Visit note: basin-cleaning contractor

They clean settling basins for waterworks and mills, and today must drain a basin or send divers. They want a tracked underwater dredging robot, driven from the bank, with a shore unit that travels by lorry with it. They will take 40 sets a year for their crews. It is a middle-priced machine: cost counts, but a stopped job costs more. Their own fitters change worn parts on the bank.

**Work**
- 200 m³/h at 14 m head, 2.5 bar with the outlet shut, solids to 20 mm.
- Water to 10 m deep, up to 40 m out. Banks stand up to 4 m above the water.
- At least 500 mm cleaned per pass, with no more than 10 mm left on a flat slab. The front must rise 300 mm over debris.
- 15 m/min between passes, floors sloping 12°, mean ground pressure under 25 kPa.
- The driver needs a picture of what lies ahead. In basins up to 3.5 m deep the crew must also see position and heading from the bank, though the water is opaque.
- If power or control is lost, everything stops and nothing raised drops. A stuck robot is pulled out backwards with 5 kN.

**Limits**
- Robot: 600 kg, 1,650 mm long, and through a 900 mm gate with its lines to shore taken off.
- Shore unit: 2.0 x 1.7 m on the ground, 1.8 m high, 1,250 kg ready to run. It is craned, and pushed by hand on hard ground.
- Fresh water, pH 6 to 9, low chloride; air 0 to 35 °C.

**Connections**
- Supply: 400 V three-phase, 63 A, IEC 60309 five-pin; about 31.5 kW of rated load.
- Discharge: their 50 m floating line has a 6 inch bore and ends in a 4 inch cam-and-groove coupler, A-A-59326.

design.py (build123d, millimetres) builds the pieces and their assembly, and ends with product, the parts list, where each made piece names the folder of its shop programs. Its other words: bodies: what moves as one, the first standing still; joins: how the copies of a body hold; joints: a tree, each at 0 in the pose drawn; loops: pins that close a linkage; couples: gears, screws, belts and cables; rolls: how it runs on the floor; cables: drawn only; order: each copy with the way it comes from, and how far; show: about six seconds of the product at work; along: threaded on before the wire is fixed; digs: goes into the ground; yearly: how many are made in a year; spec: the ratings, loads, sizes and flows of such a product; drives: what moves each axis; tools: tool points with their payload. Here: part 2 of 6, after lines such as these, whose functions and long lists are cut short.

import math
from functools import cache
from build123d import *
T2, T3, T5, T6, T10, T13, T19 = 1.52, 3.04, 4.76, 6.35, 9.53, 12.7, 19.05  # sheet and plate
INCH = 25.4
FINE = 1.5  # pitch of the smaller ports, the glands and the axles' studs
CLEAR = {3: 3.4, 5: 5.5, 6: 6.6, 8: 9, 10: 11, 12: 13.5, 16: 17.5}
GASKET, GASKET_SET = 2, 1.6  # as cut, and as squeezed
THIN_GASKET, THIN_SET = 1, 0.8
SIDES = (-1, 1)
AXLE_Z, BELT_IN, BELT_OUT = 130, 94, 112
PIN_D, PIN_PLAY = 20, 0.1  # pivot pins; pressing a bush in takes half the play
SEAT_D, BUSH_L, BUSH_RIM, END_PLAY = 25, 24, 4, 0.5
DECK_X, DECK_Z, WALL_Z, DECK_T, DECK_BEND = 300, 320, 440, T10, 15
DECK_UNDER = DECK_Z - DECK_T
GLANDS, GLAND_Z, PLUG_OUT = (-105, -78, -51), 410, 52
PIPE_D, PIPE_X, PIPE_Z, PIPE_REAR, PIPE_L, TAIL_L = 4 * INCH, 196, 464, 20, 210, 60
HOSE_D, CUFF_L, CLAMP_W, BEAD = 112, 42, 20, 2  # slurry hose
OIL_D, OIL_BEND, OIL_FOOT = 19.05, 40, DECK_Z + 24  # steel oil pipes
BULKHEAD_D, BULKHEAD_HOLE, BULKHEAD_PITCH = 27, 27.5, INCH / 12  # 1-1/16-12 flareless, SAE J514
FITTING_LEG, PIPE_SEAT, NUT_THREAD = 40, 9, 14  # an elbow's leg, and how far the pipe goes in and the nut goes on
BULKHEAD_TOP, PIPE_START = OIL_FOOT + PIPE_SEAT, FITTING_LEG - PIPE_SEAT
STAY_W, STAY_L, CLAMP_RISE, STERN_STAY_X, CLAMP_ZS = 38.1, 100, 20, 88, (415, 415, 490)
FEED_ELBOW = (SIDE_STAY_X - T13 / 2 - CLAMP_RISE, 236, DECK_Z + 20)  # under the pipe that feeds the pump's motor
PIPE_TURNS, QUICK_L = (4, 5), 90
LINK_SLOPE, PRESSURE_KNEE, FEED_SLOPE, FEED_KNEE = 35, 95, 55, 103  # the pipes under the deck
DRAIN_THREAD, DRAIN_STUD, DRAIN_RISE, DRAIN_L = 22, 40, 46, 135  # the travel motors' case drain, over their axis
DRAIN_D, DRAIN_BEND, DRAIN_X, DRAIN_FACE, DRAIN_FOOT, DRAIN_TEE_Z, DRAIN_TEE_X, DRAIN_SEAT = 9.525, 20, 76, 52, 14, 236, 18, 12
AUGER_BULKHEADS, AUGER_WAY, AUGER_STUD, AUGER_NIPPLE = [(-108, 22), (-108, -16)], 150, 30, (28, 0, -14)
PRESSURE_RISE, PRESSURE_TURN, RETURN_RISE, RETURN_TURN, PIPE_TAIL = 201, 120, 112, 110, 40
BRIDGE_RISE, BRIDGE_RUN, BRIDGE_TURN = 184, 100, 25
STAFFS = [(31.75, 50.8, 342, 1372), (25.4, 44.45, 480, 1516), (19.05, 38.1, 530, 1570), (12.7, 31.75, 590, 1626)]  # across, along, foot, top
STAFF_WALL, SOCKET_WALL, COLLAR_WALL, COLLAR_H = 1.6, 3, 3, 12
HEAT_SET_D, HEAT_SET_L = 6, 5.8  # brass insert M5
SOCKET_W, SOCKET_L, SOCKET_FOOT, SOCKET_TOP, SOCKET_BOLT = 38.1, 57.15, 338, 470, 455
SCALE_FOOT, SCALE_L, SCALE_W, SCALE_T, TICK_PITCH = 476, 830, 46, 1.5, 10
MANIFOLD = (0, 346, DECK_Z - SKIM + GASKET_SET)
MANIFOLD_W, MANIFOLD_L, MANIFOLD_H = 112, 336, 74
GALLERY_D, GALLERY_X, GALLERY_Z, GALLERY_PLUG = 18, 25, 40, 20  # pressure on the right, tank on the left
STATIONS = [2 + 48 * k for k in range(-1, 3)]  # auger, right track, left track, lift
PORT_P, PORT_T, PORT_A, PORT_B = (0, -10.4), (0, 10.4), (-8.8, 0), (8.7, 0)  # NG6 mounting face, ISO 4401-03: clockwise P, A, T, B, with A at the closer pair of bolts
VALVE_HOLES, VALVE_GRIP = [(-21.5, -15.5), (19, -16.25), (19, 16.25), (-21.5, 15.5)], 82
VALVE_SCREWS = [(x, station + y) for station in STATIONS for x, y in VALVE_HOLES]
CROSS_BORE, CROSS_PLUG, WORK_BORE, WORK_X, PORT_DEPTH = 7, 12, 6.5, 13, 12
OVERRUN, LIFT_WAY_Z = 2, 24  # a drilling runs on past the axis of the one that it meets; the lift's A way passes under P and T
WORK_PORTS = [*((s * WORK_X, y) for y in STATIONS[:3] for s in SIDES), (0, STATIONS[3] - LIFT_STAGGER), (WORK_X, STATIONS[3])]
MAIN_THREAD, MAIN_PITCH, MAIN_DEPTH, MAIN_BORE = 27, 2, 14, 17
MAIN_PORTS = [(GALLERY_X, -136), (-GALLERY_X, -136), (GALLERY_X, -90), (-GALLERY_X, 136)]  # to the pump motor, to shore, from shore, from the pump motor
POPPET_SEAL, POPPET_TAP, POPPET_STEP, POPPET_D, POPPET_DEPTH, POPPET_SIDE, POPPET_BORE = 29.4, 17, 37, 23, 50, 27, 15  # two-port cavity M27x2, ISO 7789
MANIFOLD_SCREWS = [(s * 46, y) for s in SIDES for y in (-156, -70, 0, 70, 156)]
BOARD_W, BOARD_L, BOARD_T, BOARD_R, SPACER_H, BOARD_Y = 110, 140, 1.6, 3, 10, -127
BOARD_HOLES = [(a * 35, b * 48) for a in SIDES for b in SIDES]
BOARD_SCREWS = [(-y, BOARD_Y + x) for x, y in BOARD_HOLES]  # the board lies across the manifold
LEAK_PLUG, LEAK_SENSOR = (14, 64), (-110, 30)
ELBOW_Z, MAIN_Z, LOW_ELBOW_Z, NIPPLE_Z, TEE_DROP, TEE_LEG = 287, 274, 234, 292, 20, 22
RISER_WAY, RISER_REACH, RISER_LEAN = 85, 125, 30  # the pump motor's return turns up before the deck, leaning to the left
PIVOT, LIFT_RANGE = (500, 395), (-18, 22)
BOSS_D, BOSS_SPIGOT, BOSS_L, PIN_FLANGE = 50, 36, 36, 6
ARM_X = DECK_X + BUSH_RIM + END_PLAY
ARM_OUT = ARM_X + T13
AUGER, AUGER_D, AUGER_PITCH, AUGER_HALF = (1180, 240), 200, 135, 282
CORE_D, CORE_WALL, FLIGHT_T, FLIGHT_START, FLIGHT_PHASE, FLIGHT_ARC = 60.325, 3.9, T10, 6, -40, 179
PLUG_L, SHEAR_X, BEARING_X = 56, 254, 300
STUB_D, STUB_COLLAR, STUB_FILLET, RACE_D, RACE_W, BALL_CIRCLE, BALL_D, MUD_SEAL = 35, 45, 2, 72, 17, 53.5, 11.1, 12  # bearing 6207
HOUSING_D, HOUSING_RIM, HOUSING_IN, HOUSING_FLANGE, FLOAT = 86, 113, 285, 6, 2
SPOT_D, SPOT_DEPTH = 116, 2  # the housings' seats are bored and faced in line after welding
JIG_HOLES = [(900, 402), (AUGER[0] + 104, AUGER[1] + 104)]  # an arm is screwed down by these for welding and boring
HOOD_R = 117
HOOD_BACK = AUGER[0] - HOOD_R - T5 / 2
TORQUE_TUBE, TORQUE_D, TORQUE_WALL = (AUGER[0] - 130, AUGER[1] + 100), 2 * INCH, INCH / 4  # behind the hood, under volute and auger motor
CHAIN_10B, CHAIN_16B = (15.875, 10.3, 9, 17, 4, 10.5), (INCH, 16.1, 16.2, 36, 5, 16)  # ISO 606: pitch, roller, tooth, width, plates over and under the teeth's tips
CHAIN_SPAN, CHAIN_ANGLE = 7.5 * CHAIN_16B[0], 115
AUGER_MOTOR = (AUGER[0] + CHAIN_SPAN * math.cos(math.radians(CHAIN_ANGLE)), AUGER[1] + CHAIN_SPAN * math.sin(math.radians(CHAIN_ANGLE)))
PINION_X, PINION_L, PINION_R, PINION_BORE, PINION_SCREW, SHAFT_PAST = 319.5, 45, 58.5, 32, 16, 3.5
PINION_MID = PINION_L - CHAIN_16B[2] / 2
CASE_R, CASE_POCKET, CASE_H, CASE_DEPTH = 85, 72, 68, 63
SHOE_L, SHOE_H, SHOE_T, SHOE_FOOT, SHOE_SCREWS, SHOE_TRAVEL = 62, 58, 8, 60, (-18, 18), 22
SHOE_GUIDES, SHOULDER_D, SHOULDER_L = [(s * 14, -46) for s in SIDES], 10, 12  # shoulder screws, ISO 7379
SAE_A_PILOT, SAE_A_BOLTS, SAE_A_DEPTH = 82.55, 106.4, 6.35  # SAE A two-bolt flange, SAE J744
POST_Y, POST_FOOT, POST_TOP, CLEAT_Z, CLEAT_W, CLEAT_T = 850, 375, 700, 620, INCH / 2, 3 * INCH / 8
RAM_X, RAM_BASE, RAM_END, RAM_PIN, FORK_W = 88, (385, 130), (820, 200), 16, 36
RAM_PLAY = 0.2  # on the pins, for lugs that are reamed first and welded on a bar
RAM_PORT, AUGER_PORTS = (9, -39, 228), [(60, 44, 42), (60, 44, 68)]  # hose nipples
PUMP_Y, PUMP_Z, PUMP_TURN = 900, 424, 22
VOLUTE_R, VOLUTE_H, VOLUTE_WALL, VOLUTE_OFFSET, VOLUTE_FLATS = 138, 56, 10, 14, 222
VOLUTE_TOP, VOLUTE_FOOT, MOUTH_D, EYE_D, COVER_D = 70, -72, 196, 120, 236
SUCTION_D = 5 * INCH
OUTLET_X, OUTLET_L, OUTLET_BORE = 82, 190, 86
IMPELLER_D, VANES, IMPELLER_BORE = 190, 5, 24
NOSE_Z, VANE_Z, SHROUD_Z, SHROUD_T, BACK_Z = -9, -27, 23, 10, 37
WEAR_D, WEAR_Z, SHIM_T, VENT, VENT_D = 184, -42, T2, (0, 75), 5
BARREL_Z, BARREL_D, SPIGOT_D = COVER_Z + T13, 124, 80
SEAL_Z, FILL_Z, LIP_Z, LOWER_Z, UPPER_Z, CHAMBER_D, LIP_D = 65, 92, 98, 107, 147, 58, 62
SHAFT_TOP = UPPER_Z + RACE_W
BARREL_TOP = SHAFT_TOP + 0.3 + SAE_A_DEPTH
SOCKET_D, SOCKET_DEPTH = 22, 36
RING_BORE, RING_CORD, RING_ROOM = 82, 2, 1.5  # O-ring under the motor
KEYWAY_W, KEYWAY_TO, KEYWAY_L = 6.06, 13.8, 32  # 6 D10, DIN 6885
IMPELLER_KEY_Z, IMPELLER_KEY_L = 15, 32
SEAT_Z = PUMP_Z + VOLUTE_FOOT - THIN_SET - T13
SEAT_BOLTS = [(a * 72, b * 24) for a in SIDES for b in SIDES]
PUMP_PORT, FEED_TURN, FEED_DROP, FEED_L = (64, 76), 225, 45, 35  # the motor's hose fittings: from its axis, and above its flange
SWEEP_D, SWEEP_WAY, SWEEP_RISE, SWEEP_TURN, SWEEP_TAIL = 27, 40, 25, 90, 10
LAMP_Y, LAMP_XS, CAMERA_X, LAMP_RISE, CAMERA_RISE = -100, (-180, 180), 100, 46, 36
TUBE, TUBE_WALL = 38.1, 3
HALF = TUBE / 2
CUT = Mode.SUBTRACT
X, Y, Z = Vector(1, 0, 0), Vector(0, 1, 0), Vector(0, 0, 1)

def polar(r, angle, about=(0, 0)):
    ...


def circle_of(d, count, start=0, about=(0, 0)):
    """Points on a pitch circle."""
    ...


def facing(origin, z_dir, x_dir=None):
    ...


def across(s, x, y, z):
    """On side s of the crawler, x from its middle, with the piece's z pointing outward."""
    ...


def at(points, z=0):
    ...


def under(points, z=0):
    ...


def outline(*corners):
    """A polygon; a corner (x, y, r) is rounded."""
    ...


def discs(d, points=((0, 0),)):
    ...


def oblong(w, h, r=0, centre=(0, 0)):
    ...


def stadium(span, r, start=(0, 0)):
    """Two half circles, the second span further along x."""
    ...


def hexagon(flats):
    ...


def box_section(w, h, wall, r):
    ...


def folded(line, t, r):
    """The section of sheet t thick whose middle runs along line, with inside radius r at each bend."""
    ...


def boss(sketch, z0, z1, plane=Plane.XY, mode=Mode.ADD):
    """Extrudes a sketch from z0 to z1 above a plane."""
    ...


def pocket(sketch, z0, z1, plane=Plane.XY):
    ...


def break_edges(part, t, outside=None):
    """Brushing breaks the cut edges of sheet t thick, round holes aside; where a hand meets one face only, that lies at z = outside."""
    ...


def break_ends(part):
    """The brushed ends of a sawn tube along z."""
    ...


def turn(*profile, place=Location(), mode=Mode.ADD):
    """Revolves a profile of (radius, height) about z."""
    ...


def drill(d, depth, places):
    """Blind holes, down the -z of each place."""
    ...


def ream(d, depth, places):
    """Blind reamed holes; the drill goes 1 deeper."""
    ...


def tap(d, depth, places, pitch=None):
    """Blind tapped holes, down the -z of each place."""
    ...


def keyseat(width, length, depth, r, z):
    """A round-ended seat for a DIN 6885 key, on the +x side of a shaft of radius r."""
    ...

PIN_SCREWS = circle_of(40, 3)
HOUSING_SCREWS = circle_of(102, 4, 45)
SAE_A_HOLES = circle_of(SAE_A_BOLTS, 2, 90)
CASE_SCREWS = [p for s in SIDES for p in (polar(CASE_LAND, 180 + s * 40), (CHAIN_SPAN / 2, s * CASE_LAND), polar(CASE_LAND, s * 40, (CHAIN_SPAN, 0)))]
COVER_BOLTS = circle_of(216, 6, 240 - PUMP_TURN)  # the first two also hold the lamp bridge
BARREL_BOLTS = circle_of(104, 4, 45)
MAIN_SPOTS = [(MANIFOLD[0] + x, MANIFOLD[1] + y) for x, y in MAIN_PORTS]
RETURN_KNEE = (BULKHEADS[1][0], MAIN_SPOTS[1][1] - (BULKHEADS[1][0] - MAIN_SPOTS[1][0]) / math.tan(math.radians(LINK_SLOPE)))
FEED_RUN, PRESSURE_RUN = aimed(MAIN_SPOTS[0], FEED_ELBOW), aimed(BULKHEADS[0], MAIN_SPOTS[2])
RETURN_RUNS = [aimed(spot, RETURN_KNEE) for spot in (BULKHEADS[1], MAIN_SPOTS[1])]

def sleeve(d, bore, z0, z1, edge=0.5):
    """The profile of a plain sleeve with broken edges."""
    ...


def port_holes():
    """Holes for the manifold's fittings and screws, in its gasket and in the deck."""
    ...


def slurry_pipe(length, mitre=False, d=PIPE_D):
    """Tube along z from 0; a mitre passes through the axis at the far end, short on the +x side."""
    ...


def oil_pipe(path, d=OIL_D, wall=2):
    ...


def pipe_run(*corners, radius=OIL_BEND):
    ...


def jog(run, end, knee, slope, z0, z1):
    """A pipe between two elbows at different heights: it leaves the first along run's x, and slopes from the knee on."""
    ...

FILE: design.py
# The short runs between fixed ports are steel pipes, each with a bend that takes up the weldment's scatter
FEED_LINK = jog(FEED_RUN, FEED_ELBOW, FEED_KNEE, FEED_SLOPE, MAIN_Z, FEED_ELBOW[2])
PRESSURE_LINK = jog(PRESSURE_RUN, MAIN_SPOTS[2], PRESSURE_KNEE, LINK_SLOPE, MAIN_Z, LOW_ELBOW_Z)
RETURN_LINK = pipe_run((RETURN_RUNS[0] * Pos(PIPE_START, 0, MAIN_Z)).position, (*RETURN_KNEE, MAIN_Z), (RETURN_RUNS[1] * Pos(PIPE_START, 0, MAIN_Z)).position)
DRAIN_LINK = pipe_run((DRAIN_X, 0, AXLE_Z + DRAIN_FACE + DRAIN_FOOT), (DRAIN_X, 0, DRAIN_TEE_Z), (DRAIN_TEE_X, 0, DRAIN_TEE_Z), radius=DRAIN_BEND)


@cache
def make_feed_link():
    return oil_pipe(FEED_LINK)


@cache
def make_pressure_link():
    return oil_pipe(PRESSURE_LINK)


@cache
def make_return_link():
    return oil_pipe(RETURN_LINK)


@cache
def make_drain_link():
    return oil_pipe(DRAIN_LINK, DRAIN_D, 1)


def crook(rise, angle, tail=PIPE_TAIL):
    """Up from the deck, then bent over toward -x."""
    with BuildLine(Plane.XZ) as path:
        foot = Line((0, 0), (0, rise))
        bend = CenterArc((-OIL_BEND, rise), OIL_BEND, 0, angle)
        PolarLine(bend @ 1, tail, direction=bend % 1)
    return path.wire()


@cache
def make_pressure_pipe():
    return oil_pipe(crook(PRESSURE_RISE, PRESSURE_TURN))


@cache
def make_return_pipe():
    return oil_pipe(crook(RETURN_RISE, RETURN_TURN))


def bridge():
    """Up, over the discharge pipe and the lid, and out toward the left bow."""
    corner = Vector(-BRIDGE_RUN - OIL_BEND * (1 + math.tan(math.radians(BRIDGE_TURN / 2))), 0, BRIDGE_RISE + OIL_BEND)
    end = corner + Vector(*polar(PIPE_TAIL + OIL_BEND * math.tan(math.radians(BRIDGE_TURN / 2)), 180 - BRIDGE_TURN))
    return pipe_run((0, 0, 0), (0, 0, corner.Z), corner, end)


@cache
def make_bridge_pipe():
    """The pump motor's feed."""
    return oil_pipe(bridge())


@cache
def make_pipe_stay():
    with BuildPart() as part:
        boss(oblong(T13, STAY_W), 0, STAY_L)
    return part.part


@cache
def make_pipe_clamp():
    """DIN 3015-1 on its weld plate, which lies toward -x."""
    with BuildPart() as part:
        boss(oblong(36, 48, 2, (18 - CLAMP_RISE, 0)) - discs(OIL_D), -15, 15)
        boss(discs(10, [(s * 16.5, 0) for s in SIDES]), 36 - CLAMP_RISE, 40 - CLAMP_RISE, Plane.YZ)
    return part.part


@cache
def make_quick_coupling():
    """Both halves, coupled; the pipe ends at z = 0, under the nut of its cutting ring."""
    with BuildPart() as part:
        boss(hexagon(32), -20, 6)
        turn((0, 6), (15, 6), (15, 26), (21, 28), (21, 62), (18, 64), (18, QUICK_L), (0, QUICK_L))
        pocket(discs(OIL_D), -20, 0)
        pocket(discs(OIL_D - 4), 0, QUICK_L)
    return part.part


@cache
def make_drain_coupling():
    """Bulkhead elbow with both halves of a quick coupling, which points along x."""
    with BuildPart() as part:
        add(elbow(DRAIN_THREAD, DRAIN_STUD, 28, DRAIN_RISE, DRAIN_L, 12))
        boss(Pos(0, -DRAIN_RISE) * (discs(32) - discs(12)), 32, DRAIN_L - 12, Plane.YZ)
    return part.part


@cache
def make_drain_tee():
    """Its swivel nut takes the bulkhead's stud; each leg, along x, has a nut and cutting ring."""
    stud_end, leg = DECK_Z - DRAIN_STUD - DRAIN_TEE_Z, DRAIN_TEE_X + DRAIN_SEAT
    with BuildPart() as part:
        boss(discs(18), -10, stud_end - 8)
        boss(hexagon(27), stud_end - 8, stud_end + DRAIN_SEAT)
        boss(discs(16), -leg, leg, Plane.YZ)
        for s in SIDES:
            boss(hexagon(19), leg - 15, leg, Plane((0, 0, 0), Y, X * s))
            pocket(discs(DRAIN_D), DRAIN_TEE_X, leg, Plane((0, 0, 0), Y, X * s))
        pocket(discs(DRAIN_D - 2), -leg, leg, Plane.YZ)
        pocket(discs(12), 0, stud_end)
        pocket(discs(DRAIN_THREAD), stud_end, stud_end + DRAIN_SEAT)
    return part.part


@cache
def make_drain_stud():
    """Straight stud coupling with its nut and cutting ring."""
    top = DRAIN_FOOT + DRAIN_SEAT
    with BuildPart() as part:
        boss(discs(14), -10, top)
        boss(hexagon(19), 0, 9)
        boss(hexagon(19), 12, top)
        pocket(discs(DRAIN_D - 2), -10, DRAIN_FOOT)
        pocket(discs(DRAIN_D), DRAIN_FOOT, top)
    return part.part


@cache
def make_auger_bulkhead():
    return elbow(16, AUGER_STUD, 22, -AUGER_NIPPLE[2], AUGER_NIPPLE[0], 10)


@cache
def make_feed_elbow():
    """Union elbow, with legs along x and z."""
    with BuildPart() as part:
        boss(oblong(28, 28, 4), -14, 14)
        for plane in (Plane.XY, Plane.YZ):
            boss(discs(BULKHEAD_D), 10, FITTING_LEG, plane)
        for plane in (Plane.XY, Plane.YZ):
            pocket(discs(OIL_D - 4), -8, FITTING_LEG, plane)
            pocket(discs(OIL_D + 0.1), PIPE_START, FITTING_LEG, plane)
    return part.part


@cache
def make_hose_union():
    """Straight union: the pipe ends at z = 0, and the hose's swivel nut takes the far end."""
    with BuildPart() as part:
        boss(discs(BULKHEAD_D), -PIPE_SEAT, FITTING_LEG)
        boss(hexagon(30), 10, 21)
        pocket(discs(OIL_D - 4), 0, FITTING_LEG)
        pocket(discs(OIL_D + 0.1), -PIPE_SEAT, 0)
    return part.part


# ================================================================ depth staffs
@cache
def make_staff_socket():
    with BuildPart() as part:
        boss(box_section(SOCKET_W, SOCKET_L, SOCKET_WALL, 3.5), SOCKET_FOOT, SOCKET_TOP)
        pocket(discs(CLEAR[6], [(0, SOCKET_BOLT)]), -SOCKET_L, SOCKET_L, Plane.XZ)
    return part.part


@cache
def make_staff(k):
    w, l, foot, top = STAFFS[k]
    with BuildPart() as part:
        boss(box_section(w, l, STAFF_WALL, 2), foot, top)
        if k == 0:
            pocket(discs(CLEAR[6], [(0, SOCKET_BOLT)]), -l, l, Plane.XZ)
    return part.part


@cache
def make_collar(k):
    """Glued on one section; its screw holds the next at any height."""
    (w, l, *_), (next_w, next_l, *_) = STAFFS[k:k + 2]
    with BuildPart() as part:
        boss(oblong(w + 2 * COLLAR_WALL, l + 2 * COLLAR_WALL, 4), -COLLAR_H, COLLAR_H)
        pocket(oblong(w + 0.3, l + 0.3, 2), -COLLAR_H, 0)
        pocket(oblong(next_w + 0.4, next_l + 0.4, 2), 0, COLLAR_H)
        pocket(discs(HEAT_SET_D, [(0, COLLAR_H / 2)]), -l, 0, Plane.XZ)
    return part.part


@cache
def make_collar_insert():
    with BuildPart() as part:
        boss(discs(HEAT_SET_D) - discs(5), -HEAT_SET_L, 0)
    return part.part


@cache
def make_staff_cap():
    w, l, *_ = STAFFS[-1]
    with BuildPart() as part:
        boss(oblong(w + 2 * COLLAR_WALL, l + 2 * COLLAR_WALL, 4), -COLLAR_H, 4)
        fillet(part.edges().group_by(Axis.Z)[-1], 2)
        pocket(oblong(w + 0.3, l + 0.3, 2), -COLLAR_H, 0)
    return part.part


TICKS = [(x, 34 if k % 10 == 0 else 24 if k % 5 == 0 else 14) for k, x in enumerate(range(TICK_PITCH, SCALE_L, TICK_PITCH))]  # place and length
TICK_START = 3


@cache
def make_depth_scale():
    with BuildPart() as part:
        boss(oblong(SCALE_L, SCALE_W, 2, (SCALE_L / 2, SCALE_W / 2)), 0, SCALE_T)
        with BuildSketch(Plane.XY.offset(SCALE_T)):
            for x, length in TICKS:
                with Locations((x, TICK_START + length / 2)):
                    Rectangle(0.3, length)
        extrude(amount=-0.3, mode=CUT)
    return part.part


# ================================================================ valves and their driver
GALLERY_ENDS = [facing((side * GALLERY_X, s * MANIFOLD_L / 2, GALLERY_Z), Y * s, X) for s in SIDES for side in (1, -1)]
POPPET, *PLUGGED_ENDS = GALLERY_ENDS
FEEDS = [(side, station + y) for side, (_, y) in ((-1, PORT_T), (1, PORT_P)) for station in STATIONS]
FEED_HOLES, FEED_DEPTH = [(0, y) for _, y in FEEDS], MANIFOLD_H - GALLERY_Z + OVERRUN
CROSS_WAYS, CROSS_DEPTH = [across(side, MANIFOLD_W / 2, y, GALLERY_Z) for side, y in FEEDS], MANIFOLD_W / 2 + OVERRUN
LIFT_HOLE, LIFT_PORT = (PORT_A[0], STATIONS[3]), WORK_PORTS[6]
WORK_HOLES = [(x, station + y) for station in STATIONS for x, y in (PORT_A, PORT_B) if (x, station + y) != LIFT_HOLE]
LIFT_WAY, LIFT_WAY_L = facing((PORT_A[0] / 2, MANIFOLD_L / 2, LIFT_WAY_Z), Y, X), MANIFOLD_L / 2 - LIFT_PORT[1]  # leads the lift's A back to its port
LEAK_SEAT = facing((-MANIFOLD_W / 2, *LEAK_SENSOR), -X, Z)
POPPET_OUTLET = (GALLERY_X, POPPET_SIDE - MANIFOLD_L / 2)
POPPET_CONE = (POPPET_SEAL - MAIN_THREAD + MAIN_PITCH) / 2 / math.tan(math.radians(30))

@cache
def make_manifold():
    """Four NG6 faces on top, fed by plugged cross drillings through both galleries; the pump's valve closes the pressure gallery's near end. All ports look down through the deck."""
    core = MAIN_THREAD - MAIN_PITCH
    with BuildPart() as part:
        boss(oblong(MANIFOLD_W, MANIFOLD_L), 0, MANIFOLD_H)
        pocket(discs(GALLERY_D, [(s * GALLERY_X, GALLERY_Z) for s in SIDES]), -MANIFOLD_L, MANIFOLD_L, Plane.XZ)
        tap(GALLERY_PLUG, PORT_DEPTH, PLUGGED_ENDS, FINE)
        ream(POPPET_D, POPPET_DEPTH, [POPPET])
        drill(core, POPPET_STEP, [POPPET])
        tap(MAIN_THREAD, POPPET_TAP, [POPPET], MAIN_PITCH)
        turn((0, 0), (POPPET_SEAL / 2, 0), (core / 2, -POPPET_CONE), (0, -POPPET_CONE), place=POPPET, mode=CUT)  # O-ring seat
        drill(POPPET_BORE, GALLERY_Z, under([POPPET_OUTLET]))
        drill(MAIN_BORE, GALLERY_Z, under(MAIN_PORTS[1:]))
        tap(MAIN_THREAD, MAIN_DEPTH, under(MAIN_PORTS), MAIN_PITCH)
        drill(WORK_BORE, FEED_DEPTH, at(FEED_HOLES, MANIFOLD_H))
        drill(CROSS_BORE, CROSS_DEPTH, CROSS_WAYS)
        drill(WORK_BORE, MANIFOLD_H - PORT_DEPTH, at(WORK_HOLES, MANIFOLD_H))
        drill(WORK_BORE, MANIFOLD_H - LIFT_WAY_Z + OVERRUN, at([LIFT_HOLE], MANIFOLD_H))
        drill(14 - FINE, LIFT_WAY_Z + OVERRUN, under([LIFT_PORT]))
        drill(CROSS_PLUG - FINE, LIFT_WAY_L, [LIFT_WAY])
        tap(CROSS_PLUG, PORT_DEPTH, [*CROSS_WAYS, LIFT_WAY], FINE)
        tap(14, PORT_DEPTH, under(WORK_PORTS), FINE)
        tap(5, 10, [*at(VALVE_SCREWS, MANIFOLD_H), LEAK_SEAT])
        tap(8, 17, under(MANIFOLD_SCREWS))
        tap(3, 10, at(BOARD_SCREWS, MANIFOLD_H))
    return part.part


@cache
def make_manifold_gasket():
    with BuildPart() as part:
        boss(oblong(MANIFOLD_W, MANIFOLD_L, 4) - port_holes(), 0, GASKET)
    return part.part


COIL_X, COIL_Z = 70, 92  # the coils' plugs


@cache
def make_valve():
    """NG6 proportional 4/3 valve on its sandwich pressure compensator; a coil at each end."""
    with BuildPart() as part:
        boss(oblong(90, 46, 2), 0, 40)
        boss(discs(22, [(0, 20)]), -56, 56, Plane.YZ)
        boss(oblong(66, 46, 3), 40, 86)
        boss(discs(23, [(0, 63)]), -108, 108, Plane.YZ)
        for s in SIDES:
            boss(discs(44, [(0, 63)]), s * 67 - 30, s * 67 + 30, Plane.YZ)
            boss(oblong(24, 20, 2, (s * (COIL_X + 12), 0)), 80, COIL_Z + 5)
        pocket(discs(CLEAR[5], VALVE_HOLES), 0, VALVE_GRIP)
        pocket(discs(9.5, VALVE_HOLES), VALVE_GRIP, 86)
        pocket(discs(7.5, [PORT_P, PORT_T, PORT_A, PORT_B]), 0, 10)
    return part.part


@cache
def make_pump_valve():
    """Screw-in flow control cartridge: it meters from its nose to the neck, and its nose seal passes the side port with room."""
    r, stud, neck = POPPET_D / 2 - 0.02, MAIN_THREAD / 2, 2 - POPPET_TAP
    with BuildPart() as part:
        turn((0, 0), (stud, 0), (stud, neck), (9, neck), (9, -POPPET_STEP), (r, -POPPET_STEP), (r, 2 - POPPET_DEPTH), (0, 2 - POPPET_DEPTH))
        boss(hexagon(32), 0, 10)
        boss(discs(19), 10, 54)
        boss(discs(38), 12, 50)
        boss(oblong(16, 16, 2, (0, 22)), 22, 40)
    return part.part


def elbow(thread, length, body, drop, nipple, bore, socket=0):
    """The stud points up from z = 0, the hose nipple along x. With a socket it is a banjo: only its hollow bolt turns."""
    with BuildPart() as part:
        boss(discs(thread), 0, length)
        boss(discs(body), -drop - body / 2, 0)
        boss(discs(body - 5, [(0, -drop)]), 0, nipple, Plane.YZ)
        pocket(discs(bore), -drop, length)
        pocket(discs(bore, [(0, -drop)]), 0, nipple, Plane.YZ)
        if socket:
            pocket(hexagon(socket), -drop - body / 2, 4 - drop - body / 2)
    return part.part


def pipe_elbow(length, drop, bore, socket=0):
    """An elbow whose leg takes a steel pipe under a union nut."""
    with BuildPart() as part:
        add(elbow(BULKHEAD_D, length, BULKHEAD_D + 5, drop, FITTING_LEG, bore, socket))
        pocket(discs(OIL_D + 0.1, [(0, -drop)]), PIPE_START, FITTING_LEG, Plane.YZ)
    return part.part


@cache
def make_work_elbow():
    return elbow(14, 10, 20, MANIFOLD[2] - ELBOW_Z, 26, 8, socket=8)


@cache
def make_work_nipple():
    """Straight; its hexagon socket is in the hose end."""
    end = NIPPLE_Z - MANIFOLD[2]
    with BuildPart() as part:
        turn((3, 10), (7, 10), (7, 0), (9.5, 0), (9.5, end + 10), (7, end + 10), (7, end), (3, end))
        pocket(hexagon(7), end, end + 8)
    return part.part


@cache
def make_lift_tee():
    """Its swivel nut takes a nipple, which ends at z = 0; a hose leaves each way along x."""
    with BuildPart() as part:
        boss(hexagon(17), -6, 8)
        boss(discs(14), -TEE_DROP - 8, -6)
        boss(discs(12, [(0, -TEE_DROP)]), -TEE_LEG, TEE_LEG, Plane.YZ)
        pocket(discs(14), 0, 8)
        pocket(discs(7), -TEE_DROP, 0)
        pocket(discs(6, [(0, -TEE_DROP)]), -TEE_LEG, TEE_LEG, Plane.YZ)
    return part.part


@cache
def make_main_elbow():
    return pipe_elbow(12, MANIFOLD[2] - MAIN_Z, OIL_D - 4, socket=17)


@cache
def make_pressure_elbow():
    return pipe_elbow(12, MANIFOLD[2] - LOW_ELBOW_Z, OIL_D - 4, socket=17)


RISER = facing((FITTING_LEG, 0, LOW_ELBOW_Z - MANIFOLD[2]), X, (0, *polar(1, 270 - RISER_LEAN)))
RISER_BEND = crook(RISER_REACH - FITTING_LEG - OIL_BEND, SWEEP_TURN, SWEEP_TAIL)


@cache
def make_long_elbow():
    """With the return hose's swept end, which passes under the front cross tube and turns up between the cylinders.."""
    drop, bore = MANIFOLD[2] - LOW_ELBOW_Z, 18
    with BuildPart() as swept:
        sweep(discs(SWEEP_D) - discs(bore), RISER_BEND)
    with BuildPart() as part:
        add(elbow(MAIN_THREAD, 12, 34, drop, FITTING_LEG, bore, socket=17))
        add(RISER * swept.part)
    return part.part


@cache
def make_drain_elbow():
    return elbow(22, 10, 28, 22, 32, 14, socket=12)


@cache
def make_tank_elbow():
    return elbow(36, 12, 46, 32, 45, 28)


@cache
def make_bulkhead_elbow():
    """Passes up through the deck; the pipe stands in its mouth."""
    length = BULKHEAD_TOP - DECK_UNDER
    with BuildPart() as part:
        add(pipe_elbow(length, DECK_UNDER - MAIN_Z, OIL_D - 4))
        pocket(discs(OIL_D + 0.1), OIL_FOOT - DECK_UNDER, length)
    return part.part


@cache
def make_lock_nut(d, flats, height):
    with BuildPart() as part:
        boss(hexagon(flats) - discs(d), 0, height)
    return part.part


@cache
def make_union_nut():
    """With its ferrule, which bites into the pipe."""
    with BuildPart() as part:
        boss(hexagon(32) - discs(OIL_D), 0, 24)
        pocket(discs(BULKHEAD_D), 0, NUT_THREAD)
    return part.part


@cache
def make_plug(d):
    """DIN 908."""
    with BuildPart() as part:
        turn((0, -10), (d / 2, -10), (d / 2, 0), (d / 2 + 2.5, 0), (d / 2 + 2.5, 4), (0, 4))
        pocket(hexagon(d / 2), -3, 4)
    return part.part


@cache
def make_box_relief():
    """Opens outward if oil leaks into the box; with it out, its hole takes the leak test's line."""
    with BuildPart() as part:
        turn((0, -10), (8, -10), (8, 6), (9, 6), (9, 16, 2), (0, 16))
        boss(hexagon(19), 0, 6)
    return part.part


@cache
def make_leak_sensor():
    """Its prism, toward -x, stands just over the box's floor and sees water or oil."""
    tip = 1 - LEAK_SENSOR[1]
    with BuildPart() as part:
        boss(oblong(34, 20, 3, (-5, 0)) - discs(CLEAR[5]), 0, 12)
        turn((0, tip), (4, tip + 4), (4, -20), (0, -20), place=facing((0, 0, 6), X, Y))
    return part.part


@cache
def make_driver_board():
    with BuildPart() as part:
        boss(oblong(BOARD_W, BOARD_L, BOARD_R) - discs(3.2, BOARD_HOLES), 0, BOARD_T)
    return part.part


@cache
def make_subsea_connector():
    """Bulkhead socket, with the cable's moulded plug under its locking sleeve."""
    with BuildPart() as part:
        turn((0, -10), (8, -10), (8, 6), (7.5, 6), (7.5, 12), (11.5, 12), (11.5, 36), (7, 40), (6, PLUG_OUT), (0, PLUG_OUT))
        boss(hexagon(19), 0, 6)
    return part.part


@cache
def make_gland():
    with BuildPart() as part:
        turn((0, -8), (8, -8), (8, 0), (7.6, 0), (7.6, 5.5), (10.6, 5.5), (10.6, 20), (7.6, 25), (0, 25))
        boss(hexagon(19), 0, 3.5)
        pocket(discs(10), -8, 25)
    return part.part


# ================================================================ head
CASE = Location((*AUGER, 0), (0, 0, CHAIN_ANGLE))  # the chain's axes on the left arm


def arm(top, outside, brushed):
    """A lift arm that runs on as the hood's end plate; it arches over the idler. Its outer face is at z = outside."""
    y, z = AUGER
    with BuildPart() as part:
        with BuildSketch():
            add(outline((PIVOT[0] - 48, PIVOT[1] - 48, 42), (900, 362, 60), (y - 130, 290, 40), (y - 130, z - 74, 20), (y - 62, z - 121, 20), (y + 70, z - 94, 40),
                        (y + 126, z - 10, 60), (y + 126, z + 130, 30), *top, (PIVOT[0] - 48, PIVOT[1] + 48, 42)))
            with Locations(PIVOT):
                Circle(PIN_D / 2, mode=CUT)
                add(discs(6, PIN_SCREWS), mode=CUT)
            with Locations(AUGER):
                Circle(HOUSING_D / 2, mode=CUT)
                add(discs(6, HOUSING_SCREWS), mode=CUT)
            add(discs(CLEAR[8], JIG_HOLES), mode=CUT)
        extrude(amount=T13)
        if brushed:
            break_edges(part, T13)
        pocket(discs(SPOT_D, [AUGER]), outside - SPOT_DEPTH, outside + SPOT_DEPTH)
    return part.part


@cache
def make_right_arm(brushed=True):
    return arm([(AUGER[0] - 70, AUGER[1] + 130, 60), (900, 442, 120)], T13, brushed)


@cache
def make_left_arm(brushed=True):
    y, z = AUGER_MOTOR
    with BuildPart() as part:
        add(arm([(y + 130, AUGER[1] + 130, 20), (y + 72, z + CASE_R + 2, 70), (y - 72, z + CASE_R + 2, 70), (y - 112, 442, 60)], 0, brushed))
        pocket(CASE * discs(6, CASE_SCREWS), 0, T13)
        pocket(CASE * discs(8, [(SHOE[0] + x, -SHOE[1] - y) for x, y in SHOE_GUIDES]), 0, T13)
        pocket(CASE * Pos(CHAIN_SPAN, 0) * (discs(SAE_A_PILOT + 0.3) + discs(12, SAE_A_HOLES)), 0, T13)
    return part.part


@cache
def make_hood(brushed=True):
    """Visor, roof, back and scraper lip about the auger's axis; the back has the suction grate."""
    with BuildPart() as part:
        boss(folded([(118, 88), (85, HOOD_R), (-70, HOOD_R), (-HOOD_R, 70), (-HOOD_R, -70), (-58, -114)], T5, 6), -ARM_X, ARM_X)
        with BuildSketch(Plane.YZ.offset(-HOOD_R - T5)):
            for k, height in enumerate((48, 96, 96, 96, 48), -2):
                with Locations((0, 24.8 * k)):
                    SlotOverall(height, 20)
        extrude(amount=2 * T5, mode=CUT)
        if brushed:
            break_edges(part, T5)
    return part.part


@cache
def make_suction_pipe():
    return slurry_pipe(HOOD_BACK - PUMP_Y, mitre=True, d=SUCTION_D)


@cache
def make_suction_riser():
    return slurry_pipe(SEAT_Z - AUGER[1], mitre=True, d=SUCTION_D)


@cache
def make_pump_seat():
    with BuildPart() as part:
        boss(oblong(2 * RAM_X + 30, 184, 16) - discs(EYE_D) - discs(CLEAR[10], SEAT_BOLTS), 0, T13)
    return part.part


@cache
def make_seat_gasket():
    with BuildPart() as part:
        boss(discs(178) - discs(EYE_D) - discs(CLEAR[10], SEAT_BOLTS), 0, THIN_GASKET)
    return part.part


@cache
def make_torque_tube():
    """Ties the arms, so that the open hood doesn't twist when one end of it bears. It has 5 mm fillet welds to arms and gussets.."""
    with BuildPart() as part:
        boss(discs(TORQUE_D) - discs(TORQUE_D - 2 * TORQUE_WALL), -ARM_X, ARM_X)
        pocket(discs(6), 0, TORQUE_D / 2, Plane.XZ)  # drain
    return part.part


@cache
def make_pump_gusset():
    """Carries the pump seat off the hood's back and the torque tube, and takes a cylinder's push."""
    y, z = RAM_END
    with BuildPart() as part:
        boss(outline((HOOD_BACK, 182), (HOOD_BACK, 300), (HOOD_BACK - 24, SEAT_Z), (y + 10, SEAT_Z), (y + 10, z + 50, 30), (y - 24, z + 16, 20), (y - 24, z - 24, 20), (y + 40, z - 24, 60)), 0, T13)
        pocket(discs(RAM_PIN, [RAM_END]) + discs(TORQUE_D, [TORQUE_TUBE]), 0, T13)
    return part.part


@cache
def make_marker_post():
    with BuildPart() as part:
        boss(box_section(INCH, INCH, 2, 3), POST_FOOT, POST_TOP)
        break_ends(part)
    return part.part


@cache
def make_cleat():
    with BuildPart() as part:
        boss(oblong(CLEAT_W, CLEAT_T), -72, 72)
    return part.part


@cache
def make_pivot_pin():
    r, end = (PIN_D - PIN_PLAY) / 2, DECK_X - BUSH_L - ARM_OUT
    with BuildPart() as part:
        turn((0, end), (r - 1, end), (r, end + 1), (r, 0), (28, 0), (28, PIN_FLANGE - 1), (27, PIN_FLANGE), (0, PIN_FLANGE))
        pocket(discs(CLEAR[6], PIN_SCREWS), 0, PIN_FLANGE)
    return part.part


def fork(s):
    """A cylinder's clevis about a pin along x at z = 0; its root lies toward s."""
    boss(discs(FORK_W) + oblong(FORK_W, 45, 0, (0, s * 22.5)), -FORK_W / 2, FORK_W / 2, Plane.YZ)
    pocket(oblong(T13 + 0.8, 2 * FORK_W), -36, 36)
    pocket(discs(RAM_PIN), -FORK_W, FORK_W, Plane.YZ)


@cache
def make_ram_barrel():
    with BuildPart() as part:
        fork(1)
        turn((0, 45), (25, 45), (25, 284), (20, 290), (12.55, 290), (12.55, 247), (20, 247), (20, 56), (0, 56))
        boss(oblong(36, 28, 2, (0, -36)), 244, 284)  # check and relief valves, with a tube to the cap end
        boss(discs(8, [(0, -28)]), 62, 244)
        boss(discs(14, [(s * RAM_PORT[0], RAM_PORT[1]) for s in SIDES]), RAM_PORT[2], 244)
    return part.part


@cache
def make_ram_rod():
    """Drawn about its own pin, with the piston toward -z."""
    with BuildPart() as part:
        fork(-1)
        turn((0, -45), (12.5, -45), (12.5, -279), (19.95, -279), (19.95, -303.5), (0, -303.5))
    return part.part


@cache
def make_clevis_pin():
    r, groove = (RAM_PIN - RAM_PLAY) / 2, -FORK_W - 0.2
    with BuildPart() as part:
        turn((0, 4), (10, 4), (10.5, 3.5), (10.5, 0), (r, 0), (r, groove), (6, groove), (6, groove - 1.5), (r, groove - 1.5), (r, groove - 4.5), (r - 1, groove - 5.5), (0, groove - 5.5))
    return part.part


@cache
def make_auger_tube():
    with BuildPart() as part:
        boss(discs(CORE_D) - discs(CORE_D - 2 * CORE_WALL), -AUGER_HALF, AUGER_HALF)
        pocket(discs(8.2, [(0, s * SHEAR_X) for s in SIDES]), -CORE_D, CORE_D, Plane.YZ)
    return part.part


@cache
def make_auger_plug():
    r, bore, low = CORE_D / 2 - CORE_WALL - 0.1, STUB_D / 2 + 0.02, AUGER_HALF - PLUG_L
    with BuildPart() as part:
        turn((bore, low + 0.5), (bore + 0.5, low), (r - 0.5, low), (r, low + 0.5), (r, AUGER_HALF - 0.5), (r - 0.5, AUGER_HALF), (bore + STUB_FILLET, AUGER_HALF), (bore, AUGER_HALF - STUB_FILLET))
        pocket(discs(8.2, [(0, SHEAR_X)]), -CORE_D, CORE_D, Plane.YZ)
    return part.part


def flight_rise(r):
    """Half the flight's thickness along the axis, at radius r."""
    return FLIGHT_T / 2 * math.hypot(1, AUGER_PITCH / (math.tau * r))


FLIGHT_RADII = (CORE_D / 2 + 0.1, 50, AUGER_D / 2)


def screwed(section, angle):
    """A section of (radius, height) swept along the auger's helix."""
    helix = Edge.make_helix(AUGER_PITCH, AUGER_PITCH * angle / 360, AUGER_D / 2)
    return Solid.sweep(Face(Wire.make_polygon([(r, 0, z) for r, z in section])), Wire([helix]), is_frenet=True)


@cache
def make_right_hand_flight():
    """Half a turn of the flight, less a gap for the weld."""
    with BuildPart() as part:
        add(screwed([(r, -flight_rise(r)) for r in FLIGHT_RADII] + [(r, flight_rise(r)) for r in FLIGHT_RADII[::-1]], FLIGHT_ARC))
    return part.part


@cache
def make_left_hand_flight():
    with BuildPart() as part:
        mirror(make_right_hand_flight(), Plane.XY)
    return part.part


@cache
def make_flight_rib():
    """Braces a flight's free end on the core."""
    root, rim = CORE_D / 2, AUGER_D / 2 - 1
    with BuildPart() as part:
        boss(outline((root, 0), (rim, 0), (rim, 14), (root, 50)), 0, T6)
    return part.part


PINION_KEY, PINION_KEY_L = PINION_L / 2 + 1.5, 45  # from the pinion's shoulder
SHAFT_END = PINION_X + PINION_L + SHAFT_PAST


def auger_stub(*tail):
    """Plugs into the auger and is driven through a cross bolt; both shoulders of its collar have fillets. z is the distance from the auger's middle."""
    r, seat, collar, start = STUB_D / 2 - 0.02, STUB_D / 2 + 0.005, STUB_COLLAR / 2, AUGER_HALF - 50
    turn((0, start), (r - 1, start), (r, start + 1), (r, AUGER_HALF, STUB_FILLET), (collar, AUGER_HALF), (collar, BEARING_X - 1), (collar - 0.5, BEARING_X), (seat, BEARING_X, 1), *tail)
    pocket(discs(8.2, [(0, SHEAR_X)]), -STUB_D, STUB_D, Plane.YZ)


@cache
def make_idle_stub():
    seat, end = STUB_D / 2 + 0.005, BEARING_X + RACE_W
    with BuildPart() as part:
        auger_stub((seat, end - 0.5), (seat - 0.5, end), (0, end))
    return part.part


@cache
def make_drive_stub():
    seat, r = STUB_D / 2 + 0.005, PINION_BORE / 2 - 0.01
    with BuildPart() as part:
        auger_stub((seat, PINION_X - 0.5), (seat - 0.3, PINION_X), (r, PINION_X), (r, SHAFT_END - 0.5), (r - 0.5, SHAFT_END), (0, SHAFT_END))
        keyseat(10, PINION_KEY_L, 5, PINION_BORE / 2, PINION_X + PINION_KEY)
    return part.part


@cache
def make_inner_ring():
    """Of a 6207, with its row of balls as one hoop."""
    with BuildPart() as part:
        turn(*sleeve(46.8, STUB_D, 0, RACE_W, 1.1))
        with Locations((0, 0, RACE_W / 2)):
            Torus(BALL_CIRCLE / 2, BALL_D / 2)
    return part.part


@cache
def make_outer_ring():
    """Of a 6207, with its two seals."""
    with BuildPart() as part:
        boss(discs(RACE_D) - discs(47.2), 0, RACE_W)
        with Locations((0, 0, RACE_W / 2)):
            Torus(BALL_CIRCLE / 2, BALL_D / 2 + 0.05, mode=CUT)
    return part.part


def bearing_housing(floor, d, room=0):
    """Takes a 6207 and its mud seal from the inside; z is the distance from the auger's middle."""
    r, rim, face, top, seat, bore = HOUSING_D / 2 - 0.02, HOUSING_RIM / 2, ARM_OUT - SPOT_DEPTH, ARM_OUT + HOUSING_FLANGE, BEARING_X + RACE_W + room, d / 2
    turn((bore, HOUSING_IN + 1), (bore + 0.5, HOUSING_IN), (r - 1, HOUSING_IN), (r, HOUSING_IN + 1), (r, face), (rim, face), (rim, top - 0.5), (rim - 0.5, top), *floor, (32, seat), (bore, seat))
    pocket(discs(CLEAR[6], HOUSING_SCREWS), face, top)


@cache
def make_open_housing():
    with BuildPart() as part:
        bearing_housing([(32, ARM_OUT + HOUSING_FLANGE)], RACE_D - 0.02)  # N7: this bearing locates the auger
    return part.part


CLOSED_FLOOR = BEARING_X + RACE_W + 1 + FLOAT


@cache
def make_closed_housing():
    with BuildPart() as part:
        bearing_housing([(0, ARM_OUT + HOUSING_FLANGE), (0, CLOSED_FLOOR), (32, CLOSED_FLOOR)], RACE_D + 0.02, FLOAT)  # H7: this one floats
    return part.part


SHOE = (CHAIN_SPAN / 2, PINION_R + CHAIN_16B[4], PINION_X + PINION_MID - ARM_OUT - THIN_SET)  # on the slack strand, in the case's axes


@cache
def make_chain_shoe():
    """Its slotted foot slides on the arm, captive under two shoulder screws; two set screws push it in to take up the chain's slack. Its face is at y = 0."""
    foot = SHOULDER_L - 0.2
    with BuildPart() as part:
        boss(oblong(SHOE_L, SHOE_FOOT + SHOE_T, 0, (0, (SHOE_T - SHOE_FOOT) / 2)), 0, foot)
        boss(stadium(SHOE_L - SHOE_T - 2, SHOE_T / 2, ((SHOE_T + 2 - SHOE_L) / 2, SHOE_T / 2)), foot, SHOE_H)
        with BuildSketch(), Locations(*[(x, y + SHOE_TRAVEL / 2) for x, y in SHOE_GUIDES]):
            SlotCenterToCenter(SHOE_TRAVEL, SHOULDER_D + 0.3, rotation=90)
        extrude(amount=foot, mode=CUT)
    return part.part


@cache
def make_shoulder_screw():
    """ISO 7379; its shoulder seats at z = 0."""
    with BuildPart() as part:
        turn((0, -13), (4, -13), (4, 0), (SHOULDER_D / 2, 0), (SHOULDER_D / 2, SHOULDER_L), (8, SHOULDER_L), (8, SHOULDER_L + 7), (0, SHOULDER_L + 7))
        pocket(hexagon(5), SHOULDER_L + 3, SHOULDER_L + 7)
    return part.part


@cache
def make_chain_case():
    """The auger's axis is at the origin, the motor's along x."""
    with BuildPart() as part:
        boss(stadium(CHAIN_SPAN, CASE_R), 0, CASE_H)
        chamfer(part.edges().group_by(Axis.Z)[-1], 1)
        pocket(stadium(CHAIN_SPAN, CASE_POCKET), 0, CASE_DEPTH)
        pocket(discs(CLEAR[6], CASE_SCREWS), 0, CASE_H)
        pocket(discs(16), CASE_DEPTH, CASE_H)  # oil plug
        pocket(discs(8, [(SHOE[0] + x, SHOE[2]) for x in SHOE_SCREWS]), -CASE_R, -CASE_POCKET, Plane.XZ)
    return part.part


@cache
def make_case_gasket():
    with BuildPart() as part:
        boss(stadium(CHAIN_SPAN, CASE_R) - stadium(CHAIN_SPAN, CASE_POCKET) - discs(CLEAR[6], CASE_SCREWS), 0, THIN_GASKET)
    return part.part


@cache
def make_oil_plug():
    with BuildPart() as part:
        turn((0, -5), (8, -5), (8, 0), (20, 0), (20, 2), (18, 4), (0, 4))
        pocket(hexagon(8), 0, 4)
    return part.part


def sae_a_flange(hole):
    """Flange from z = 0 to 13, pilot below it, bolts on y."""
    boss(outline((0, -74, 12), (50, -30, 40), (50, 30, 40), (0, 74, 12), (-50, 30, 40), (-50, -30, 40)) + discs(26, SAE_A_HOLES), 0, 13)
    boss(discs(SAE_A_PILOT - 0.05), -SAE_A_DEPTH, 0)
    pocket(discs(hole, SAE_A_HOLES), 0, 13)


@cache
def make_auger_motor():
    with BuildPart() as part:
        sae_a_flange(CLEAR[12])
        turn((0, 13), (40, 13), (40, 86), (43, 89), (43, 134), (38, 138), (38, 148), (0, 148))
        boss(oblong(22, 64, 4, (36, 0)), 32, 78)
        for s, (x, y, z) in zip(SIDES, AUGER_PORTS):
            boss(discs(20, [(s * 18, z)]), 47, x + 10, Plane.YZ)
            boss(discs(16, [(x, z)]), -y, -s * 18, Plane.XZ)
        boss(discs(11, circle_of(58, 7)), 148, 154)
        pocket(discs(STUB_D + 0.1), -SAE_A_DEPTH, 50)
    return part.part


@cache
def make_auger_motor_shaft():
    with BuildPart() as part:
        boss(discs(STUB_D), ARM_X - PINION_X, 49.9)
        boss(discs(PINION_BORE - 0.02), ARM_X - SHAFT_END, ARM_X - PINION_X)
        keyseat(10, PINION_KEY_L, 5, PINION_BORE / 2, ARM_X - PINION_X - PINION_KEY)
    return part.part


def chain_wheel(size, teeth, tip_r, z):
    """The toothed ring of a sprocket, about height z."""
    pitch, roller, tooth, *_ = size
    with BuildSketch() as ring:
        Circle(tip_r)
        with PolarLocations(pitch / 2 / math.sin(math.pi / teeth) + 3, teeth):
            SlotCenterToCenter(6, roller, mode=CUT)
    boss(ring.sketch, z - tooth / 2, z + tooth / 2)


def keyed_bore(d, width, depth):
    """DIN 6885, with the keyway toward +x."""
    return discs(d) + oblong(d / 2 + depth, width, 0, ((d / 2 + depth) / 2, 0))


@cache
def make_pinion():
    with BuildPart() as part:
        boss(discs(60), 0, PINION_L)
        chain_wheel(CHAIN_16B, 13, PINION_R, PINION_MID)
        pocket(keyed_bore(PINION_BORE, 10, 3.3), 0, PINION_L)
        pocket(discs(8, [(0, PINION_SCREW)]), -35, 0, Plane.YZ)
    return part.part


def chain(size, span, r0, r1):
    """Roller chain over two sprockets' tips, as a band with its side plates."""
    _, _, tooth, width, over, below = size

    def loop(grow):
        lean = math.degrees(math.acos((r0 - r1) / span))
        a, b = polar(r0 + grow, lean), polar(r1 + grow, lean, (span, 0))
        return discs(2 * (r0 + grow)) + discs(2 * (r1 + grow), [(span, 0)]) + outline((a[0], -a[1]), (b[0], -b[1]), b, a)

    with BuildPart() as part:
        boss(loop(over) - loop(-below), -width / 2, width / 2)
        pocket(loop(0.02), -tooth / 2 - 0.3, tooth / 2 + 0.3)
    return part.part


@cache
def make_auger_chain():
    """250 N m pull it with 4.7 kN: a thirteenth of its breaking load, and 22 MPa on its pins."""
    return chain(CHAIN_16B, CHAIN_SPAN, PINION_R, PINION_R)


# ================================================================ pump
def volute_body(stock=0):
    """The casting's outside, with stock on its two machined faces."""
    r, h = VOLUTE_R, VOLUTE_H
    with BuildPart() as part:
        turn((0, -h), (r - 2, -h, 40), (r, 0), (r - 2, h, 40), (0, h), place=Pos(0, VOLUTE_OFFSET))
        for foot, z0, z1 in ((COVER_D / 2 + 1, 10, VOLUTE_TOP), (91, -30, VOLUTE_FOOT)):
            top = z1 + math.copysign(stock, z1)
            turn((0, z0), (foot, z0), (foot - abs(top - z0) / 40, top), (0, top))
        r = PIPE_D / 2
        turn((0, -VOLUTE_OFFSET), (r, -VOLUTE_OFFSET), (r, OUTLET_L - 20), (r + BEAD, OUTLET_L - 16), (r, OUTLET_L - 4), (r - 0.5, OUTLET_L), (0, OUTLET_L), place=OUTLET)  # 4 inch hose tail
        foot_root = [edge for edge in part.edges().filter_by(GeomType.CIRCLE) if (edge.arc_center - Z * -h).length < 0.1]
        fillet(part.edges().filter_by(GeomType.BSPLINE) + foot_root, 4)
    return part.part

def volute_room(stock=0, beyond=0):
    """The water's room, open at mouth, eye and outlet; the wear plate's seat rises from its floor on a slope of 1 in 2."""
    r, h, seat = VOLUTE_R - VOLUTE_WALL, VOLUTE_H - VOLUTE_WALL, WEAR_Z + stock
    with BuildPart() as part:
        turn((0, -h), (r - 2, -h, 32), (r, 0), (r - 2, h, 32), (0, h), place=Pos(0, VOLUTE_OFFSET))
        boss(discs(MOUTH_D - 2 * stock), 0, VOLUTE_TOP + stock)
        turn((0, seat), (WEAR_D / 2 - 2 * stock, seat), (WEAR_D / 2 + 2 * (WEAR_Z + VOLUTE_H), -VOLUTE_H), (0, -VOLUTE_H), mode=CUT)
        boss(discs(EYE_D), VOLUTE_FOOT - stock, 0)
        boss(discs(OUTLET_BORE), -VOLUTE_OFFSET, OUTLET_L + beyond, Plane(OUTLET))
    return part.part


OUTLET = facing((OUTLET_X, 0, 0), -Y, Z)
VOLUTE_FEET = [polar(math.hypot(x, y), math.degrees(math.atan2(y, x)) - PUMP_TURN) for x, y in SEAT_BOLTS]


@cache
def make_volute():
    """A round casing set off from the shaft, so that the passage widens toward the outlet."""
    with BuildPart() as part:
        add(volute_body())
        add(volute_room(), mode=CUT)
        for s in SIDES:
            pocket(oblong(20, COVER_D, 0, (s * (VOLUTE_FLATS / 2 + 10), 0)), VOLUTE_H, VOLUTE_TOP)  # flats for the vise
        tap(8, 14, at(COVER_BOLTS, VOLUTE_TOP))
        pocket(discs(CLEAR[10], VOLUTE_FEET), VOLUTE_FOOT, WEAR_Z)
    return part.part


@cache
def make_wear_plate():
    """The vanes run 0.8 above it; the seat bolts screw into it and clamp the volute."""
    with BuildPart() as part:
        boss(discs(WEAR_D) - discs(EYE_D) - discs(10, SEAT_BOLTS), 0, T13)
    return part.part


@cache
def make_wear_shim():
    """Sets the vanes' gap: a thinner or thicker one is chosen at assembly, and again as the plate wears."""
    with BuildPart() as part:
        boss(discs(WEAR_D) - discs(EYE_D) - discs(CLEAR[10], SEAT_BOLTS), 0, SHIM_T)
    return part.part


def vane(width):
    with BuildSketch() as sketch:
        with BuildLine():
            line = ThreePointArc(polar(42, 0), polar(64, 44), polar(IMPELLER_D / 2 - 8, 76))
        SlotArc(line, width)
    return sketch.sketch


def impeller_casting(stock=0):
    """Open impeller with swept-back vanes; it turns clockwise from above. Hub, rim and vane edges have stock."""
    r, back = IMPELLER_D / 2, SHROUD_Z + SHROUD_T
    with BuildPart() as part:
        turn((0, NOSE_Z - stock), (24 - stock / 16, NOSE_Z - stock), (26, SHROUD_Z, 6), (r + stock * 5 / 6, SHROUD_Z), (r + stock, back), (26, back, 3), (25.6 - stock / 10, BACK_Z + stock), (0, BACK_Z + stock))
        for k in range(VANES):
            loft([Location((0, 0, z), (0, 0, 360 * k / VANES)) * vane(width) for z, width in ((VANE_Z - stock, 7 - 3 * stock / (SHROUD_Z + 2 - VANE_Z)), (SHROUD_Z + 2, 10))])
        shroud = part.faces().filter_by(Plane.XY).filter_by_position(Axis.Z, SHROUD_Z, SHROUD_Z)[0]
        fillet([edge for wire in shroud.inner_wires().sort_by(SortBy.LENGTH) if wire.bounding_box().center().length > SHROUD_Z + 10 for edge in wire.edges()], 3)
    return part.part


@cache
def make_impeller():
    with BuildPart() as part:
        add(impeller_casting())
        pocket(keyed_bore(IMPELLER_BORE, 8, 3.3), NOSE_Z, BACK_Z)
    return part.part


@cache
def make_impeller_washer():
    with BuildPart() as part:
        boss(discs(42) - discs(CLEAR[10]), 0, T5)
    return part.part


@cache
def make_pump_shaft():
    r, foot, journal = IMPELLER_BORE / 2 - 0.01, NOSE_Z + 2, 17.505
    with BuildPart() as part:
        turn((0, foot), (r - 0.5, foot), (r, foot + 0.5), (r, BACK_Z), (14.5, BACK_Z), (15, BACK_Z + 1.5), (15, LOWER_Z - 1), (journal - 0.5, LOWER_Z - 1), (journal, LOWER_Z - 0.5),
             (journal, LOWER_Z + RACE_W), (22, LOWER_Z + RACE_W), (22, UPPER_Z), (journal, UPPER_Z), (journal, SHAFT_TOP - 0.5), (journal - 0.5, SHAFT_TOP), (0, SHAFT_TOP))
        ream(SOCKET_D, SOCKET_DEPTH, [Pos(0, 0, SHAFT_TOP)])
        pocket(oblong(KEYWAY_TO, KEYWAY_W, 0, (KEYWAY_TO / 2, 0)), SHAFT_TOP - KEYWAY_L, SHAFT_TOP)
        tap(10, 19, under([(0, 0)], foot))
        keyseat(8, IMPELLER_KEY_L, 4, IMPELLER_BORE / 2, IMPELLER_KEY_Z)
    return part.part


FILL_PORTS = [facing((s * BARREL_D / 2, 0, FILL_Z), X * s, Z) for s in SIDES]


@cache
def make_pump_barrel():
    """From below: the face seal's seat, an oil chamber with two plugs, a lip seal, two 6207 that slide into one bore, the motor's pilot and O-ring."""
    r, spigot, pilot, bore, lip, chamber = BARREL_D / 2, SPIGOT_D / 2, SAE_A_PILOT / 2 + 0.02, RACE_D / 2 + 0.01, LIP_D / 2, CHAMBER_D / 2  # 72 H7
    groove = SAE_A_PILOT / 2 + 1.32 * RING_CORD
    with BuildPart() as part:
        turn((23, SEAL_Z), (spigot - 1, SEAL_Z), (spigot, SEAL_Z + 1), (spigot, BARREL_Z), (r - 1, BARREL_Z), (r, BARREL_Z + 1), (r, BARREL_TOP - 1), (r - 1, BARREL_TOP),
             (groove, BARREL_TOP), (groove, BARREL_TOP - RING_ROOM), (pilot, BARREL_TOP - RING_ROOM), (pilot, SHAFT_TOP - 0.5), (bore + 0.5, SHAFT_TOP - 0.5), (bore, SHAFT_TOP - 1), (bore, LOWER_Z),
             (lip + 0.5, LOWER_Z), (lip, LOWER_Z - 1), (lip, LIP_Z), (chamber, LIP_Z), (chamber, SEAL_Z + 11), (17, SEAL_Z + 11), (17, SEAL_Z + 8), (22.5, SEAL_Z + 8), (22.5, SEAL_Z + 1))
        pocket(discs(9, [(0, FILL_Z)]), -r, r, Plane.YZ)
        tap(10, 11, FILL_PORTS, 1)
        tap(8, 15, under(BARREL_BOLTS, BARREL_Z))
        tap(10, 20, at(SAE_A_HOLES, BARREL_TOP))
    return part.part


@cache
def make_chamber_plug():
    """DIN 906."""
    with BuildPart() as part:
        boss(discs(10), -9, -1)
        pocket(hexagon(5), -5, -1)
    return part.part


@cache
def make_pump_cover():
    """Its vent lets the air out as the pump goes under, so the seal's faces are flooded."""
    with BuildPart() as part:
        boss(discs(COVER_D) - discs(SPIGOT_D + 0.3) - discs(CLEAR[8], COVER_BOLTS + BARREL_BOLTS) - discs(VENT_D, [VENT]), 0, T13)
    return part.part


@cache
def make_cover_gasket():
    with BuildPart() as part:
        boss(discs(COVER_D - 2) - discs(MOUTH_D) - discs(CLEAR[8], COVER_BOLTS), 0, THIN_GASKET)
    return part.part


FEED_PORT = Location((-PUMP_PORT[0], 0, PUMP_PORT[1]), (0, 0, FEED_TURN)) * Rot(0, FEED_DROP, 0)
SWEEP_PORT = Location((PUMP_PORT[0], 0, PUMP_PORT[1]), (0, 0, SWEEP_WAY))
SWEEP = crook(SWEEP_RISE, SWEEP_TURN, SWEEP_TAIL)


@cache
def make_pump_motor():
    """With an angled fitting for the feed, and a swept elbow for the return."""
    with BuildPart() as swept:
        sweep(discs(SWEEP_D), SWEEP)
    with BuildPart() as part:
        sae_a_flange(CLEAR[10])
        boss(oblong(104, 84, 26), 13, 92)
        boss(oblong(98, 80, 24), 92, 106)
        boss(discs(14, [(a * 30, b * 22) for a in SIDES for b in SIDES]), 106, 113)
        boss(discs(30, [(0, PUMP_PORT[1])]), -80, 80, Plane.YZ)
        boss(discs(24), 0, FEED_L, Plane(FEED_PORT * facing((0, 0, 0), X, Y)))
        add(SWEEP_PORT * swept.part)
        pocket(discs(56), -SAE_A_DEPTH, -3)
        pocket(discs(SOCKET_D + 0.1), -3, 50)
    return part.part


MOTOR_KEY_Z, MOTOR_KEY_L = SHAFT_TOP - 16, 28


@cache
def make_pump_motor_shaft():
    with BuildPart() as part:
        boss(discs(SOCKET_D - 0.03), SHAFT_TOP - 33 - BARREL_TOP, 49.9)
        keyseat(6, MOTOR_KEY_L, 3.5, SOCKET_D / 2, MOTOR_KEY_Z - BARREL_TOP)
    return part.part


BRIDGE_BOLTS = [polar(math.hypot(x, y), math.degrees(math.atan2(y, x)) + PUMP_TURN) for x, y in COVER_BOLTS[:2]]


@cache
def make_lamp_bridge(brushed=True):
    with BuildPart() as part:
        boss(oblong(410, 44, 14, (0, LAMP_Y)) - discs(CLEAR[8], BRIDGE_BOLTS + [(x, LAMP_Y) for x in (*LAMP_XS, CAMERA_X)]), 0, T10)
        if brushed:
            break_edges(part, T10)
    return part.part


def pod(d, length, rise):
    """A sealed housing on a foot; it looks along y through a window 3 behind its bezel."""
    r, half = d / 2, length / 2
    with BuildPart() as part:
        turn((0, -half - 16), (8, -half - 16), (8, -half), (r - 10, -half), (r - 3, 10 - half), (r - 3, half - 18), (r, half - 18), (r, half), (r - 7, half), (r - 7, half - 9), (0, half - 9),
             place=facing((0, 0, rise), Y, X))
        boss(oblong(26, 36, 4), 0, rise - r + 8)
        pocket(discs(8), 0, 14)
    return part.part


LAMP_D, LAMP_L, CAMERA_D, CAMERA_L = 78, 84, 58, 110


@cache
def make_lamp():
    return pod(LAMP_D, LAMP_L, LAMP_RISE)


@cache
def make_camera():
    return pod(CAMERA_D, CAMERA_L, CAMERA_RISE)


@cache
def make_window(d, length, rise):
    with BuildPart() as part:
        boss(discs(d - 14), length / 2 - 9, length / 2 - 3, Plane(facing((0, 0, rise), Y, X)))
    return part.part


# ================================================================ cabinet frame and panels
def rail(z0, z1, *holes):
    """Square tube along z; holes: (the face's angle about z, diameter, heights)."""
    with BuildPart() as part:
        boss(box_section(TUBE, TUBE, TUBE_WALL, 5), z0, z1)
        for angle, d, heights in holes:
            pocket(discs(d, [(0, z) for z in heights]), HALF - TUBE_WALL - 1, HALF, Plane.YZ.rotated((0, 0, angle)))
    return part.part
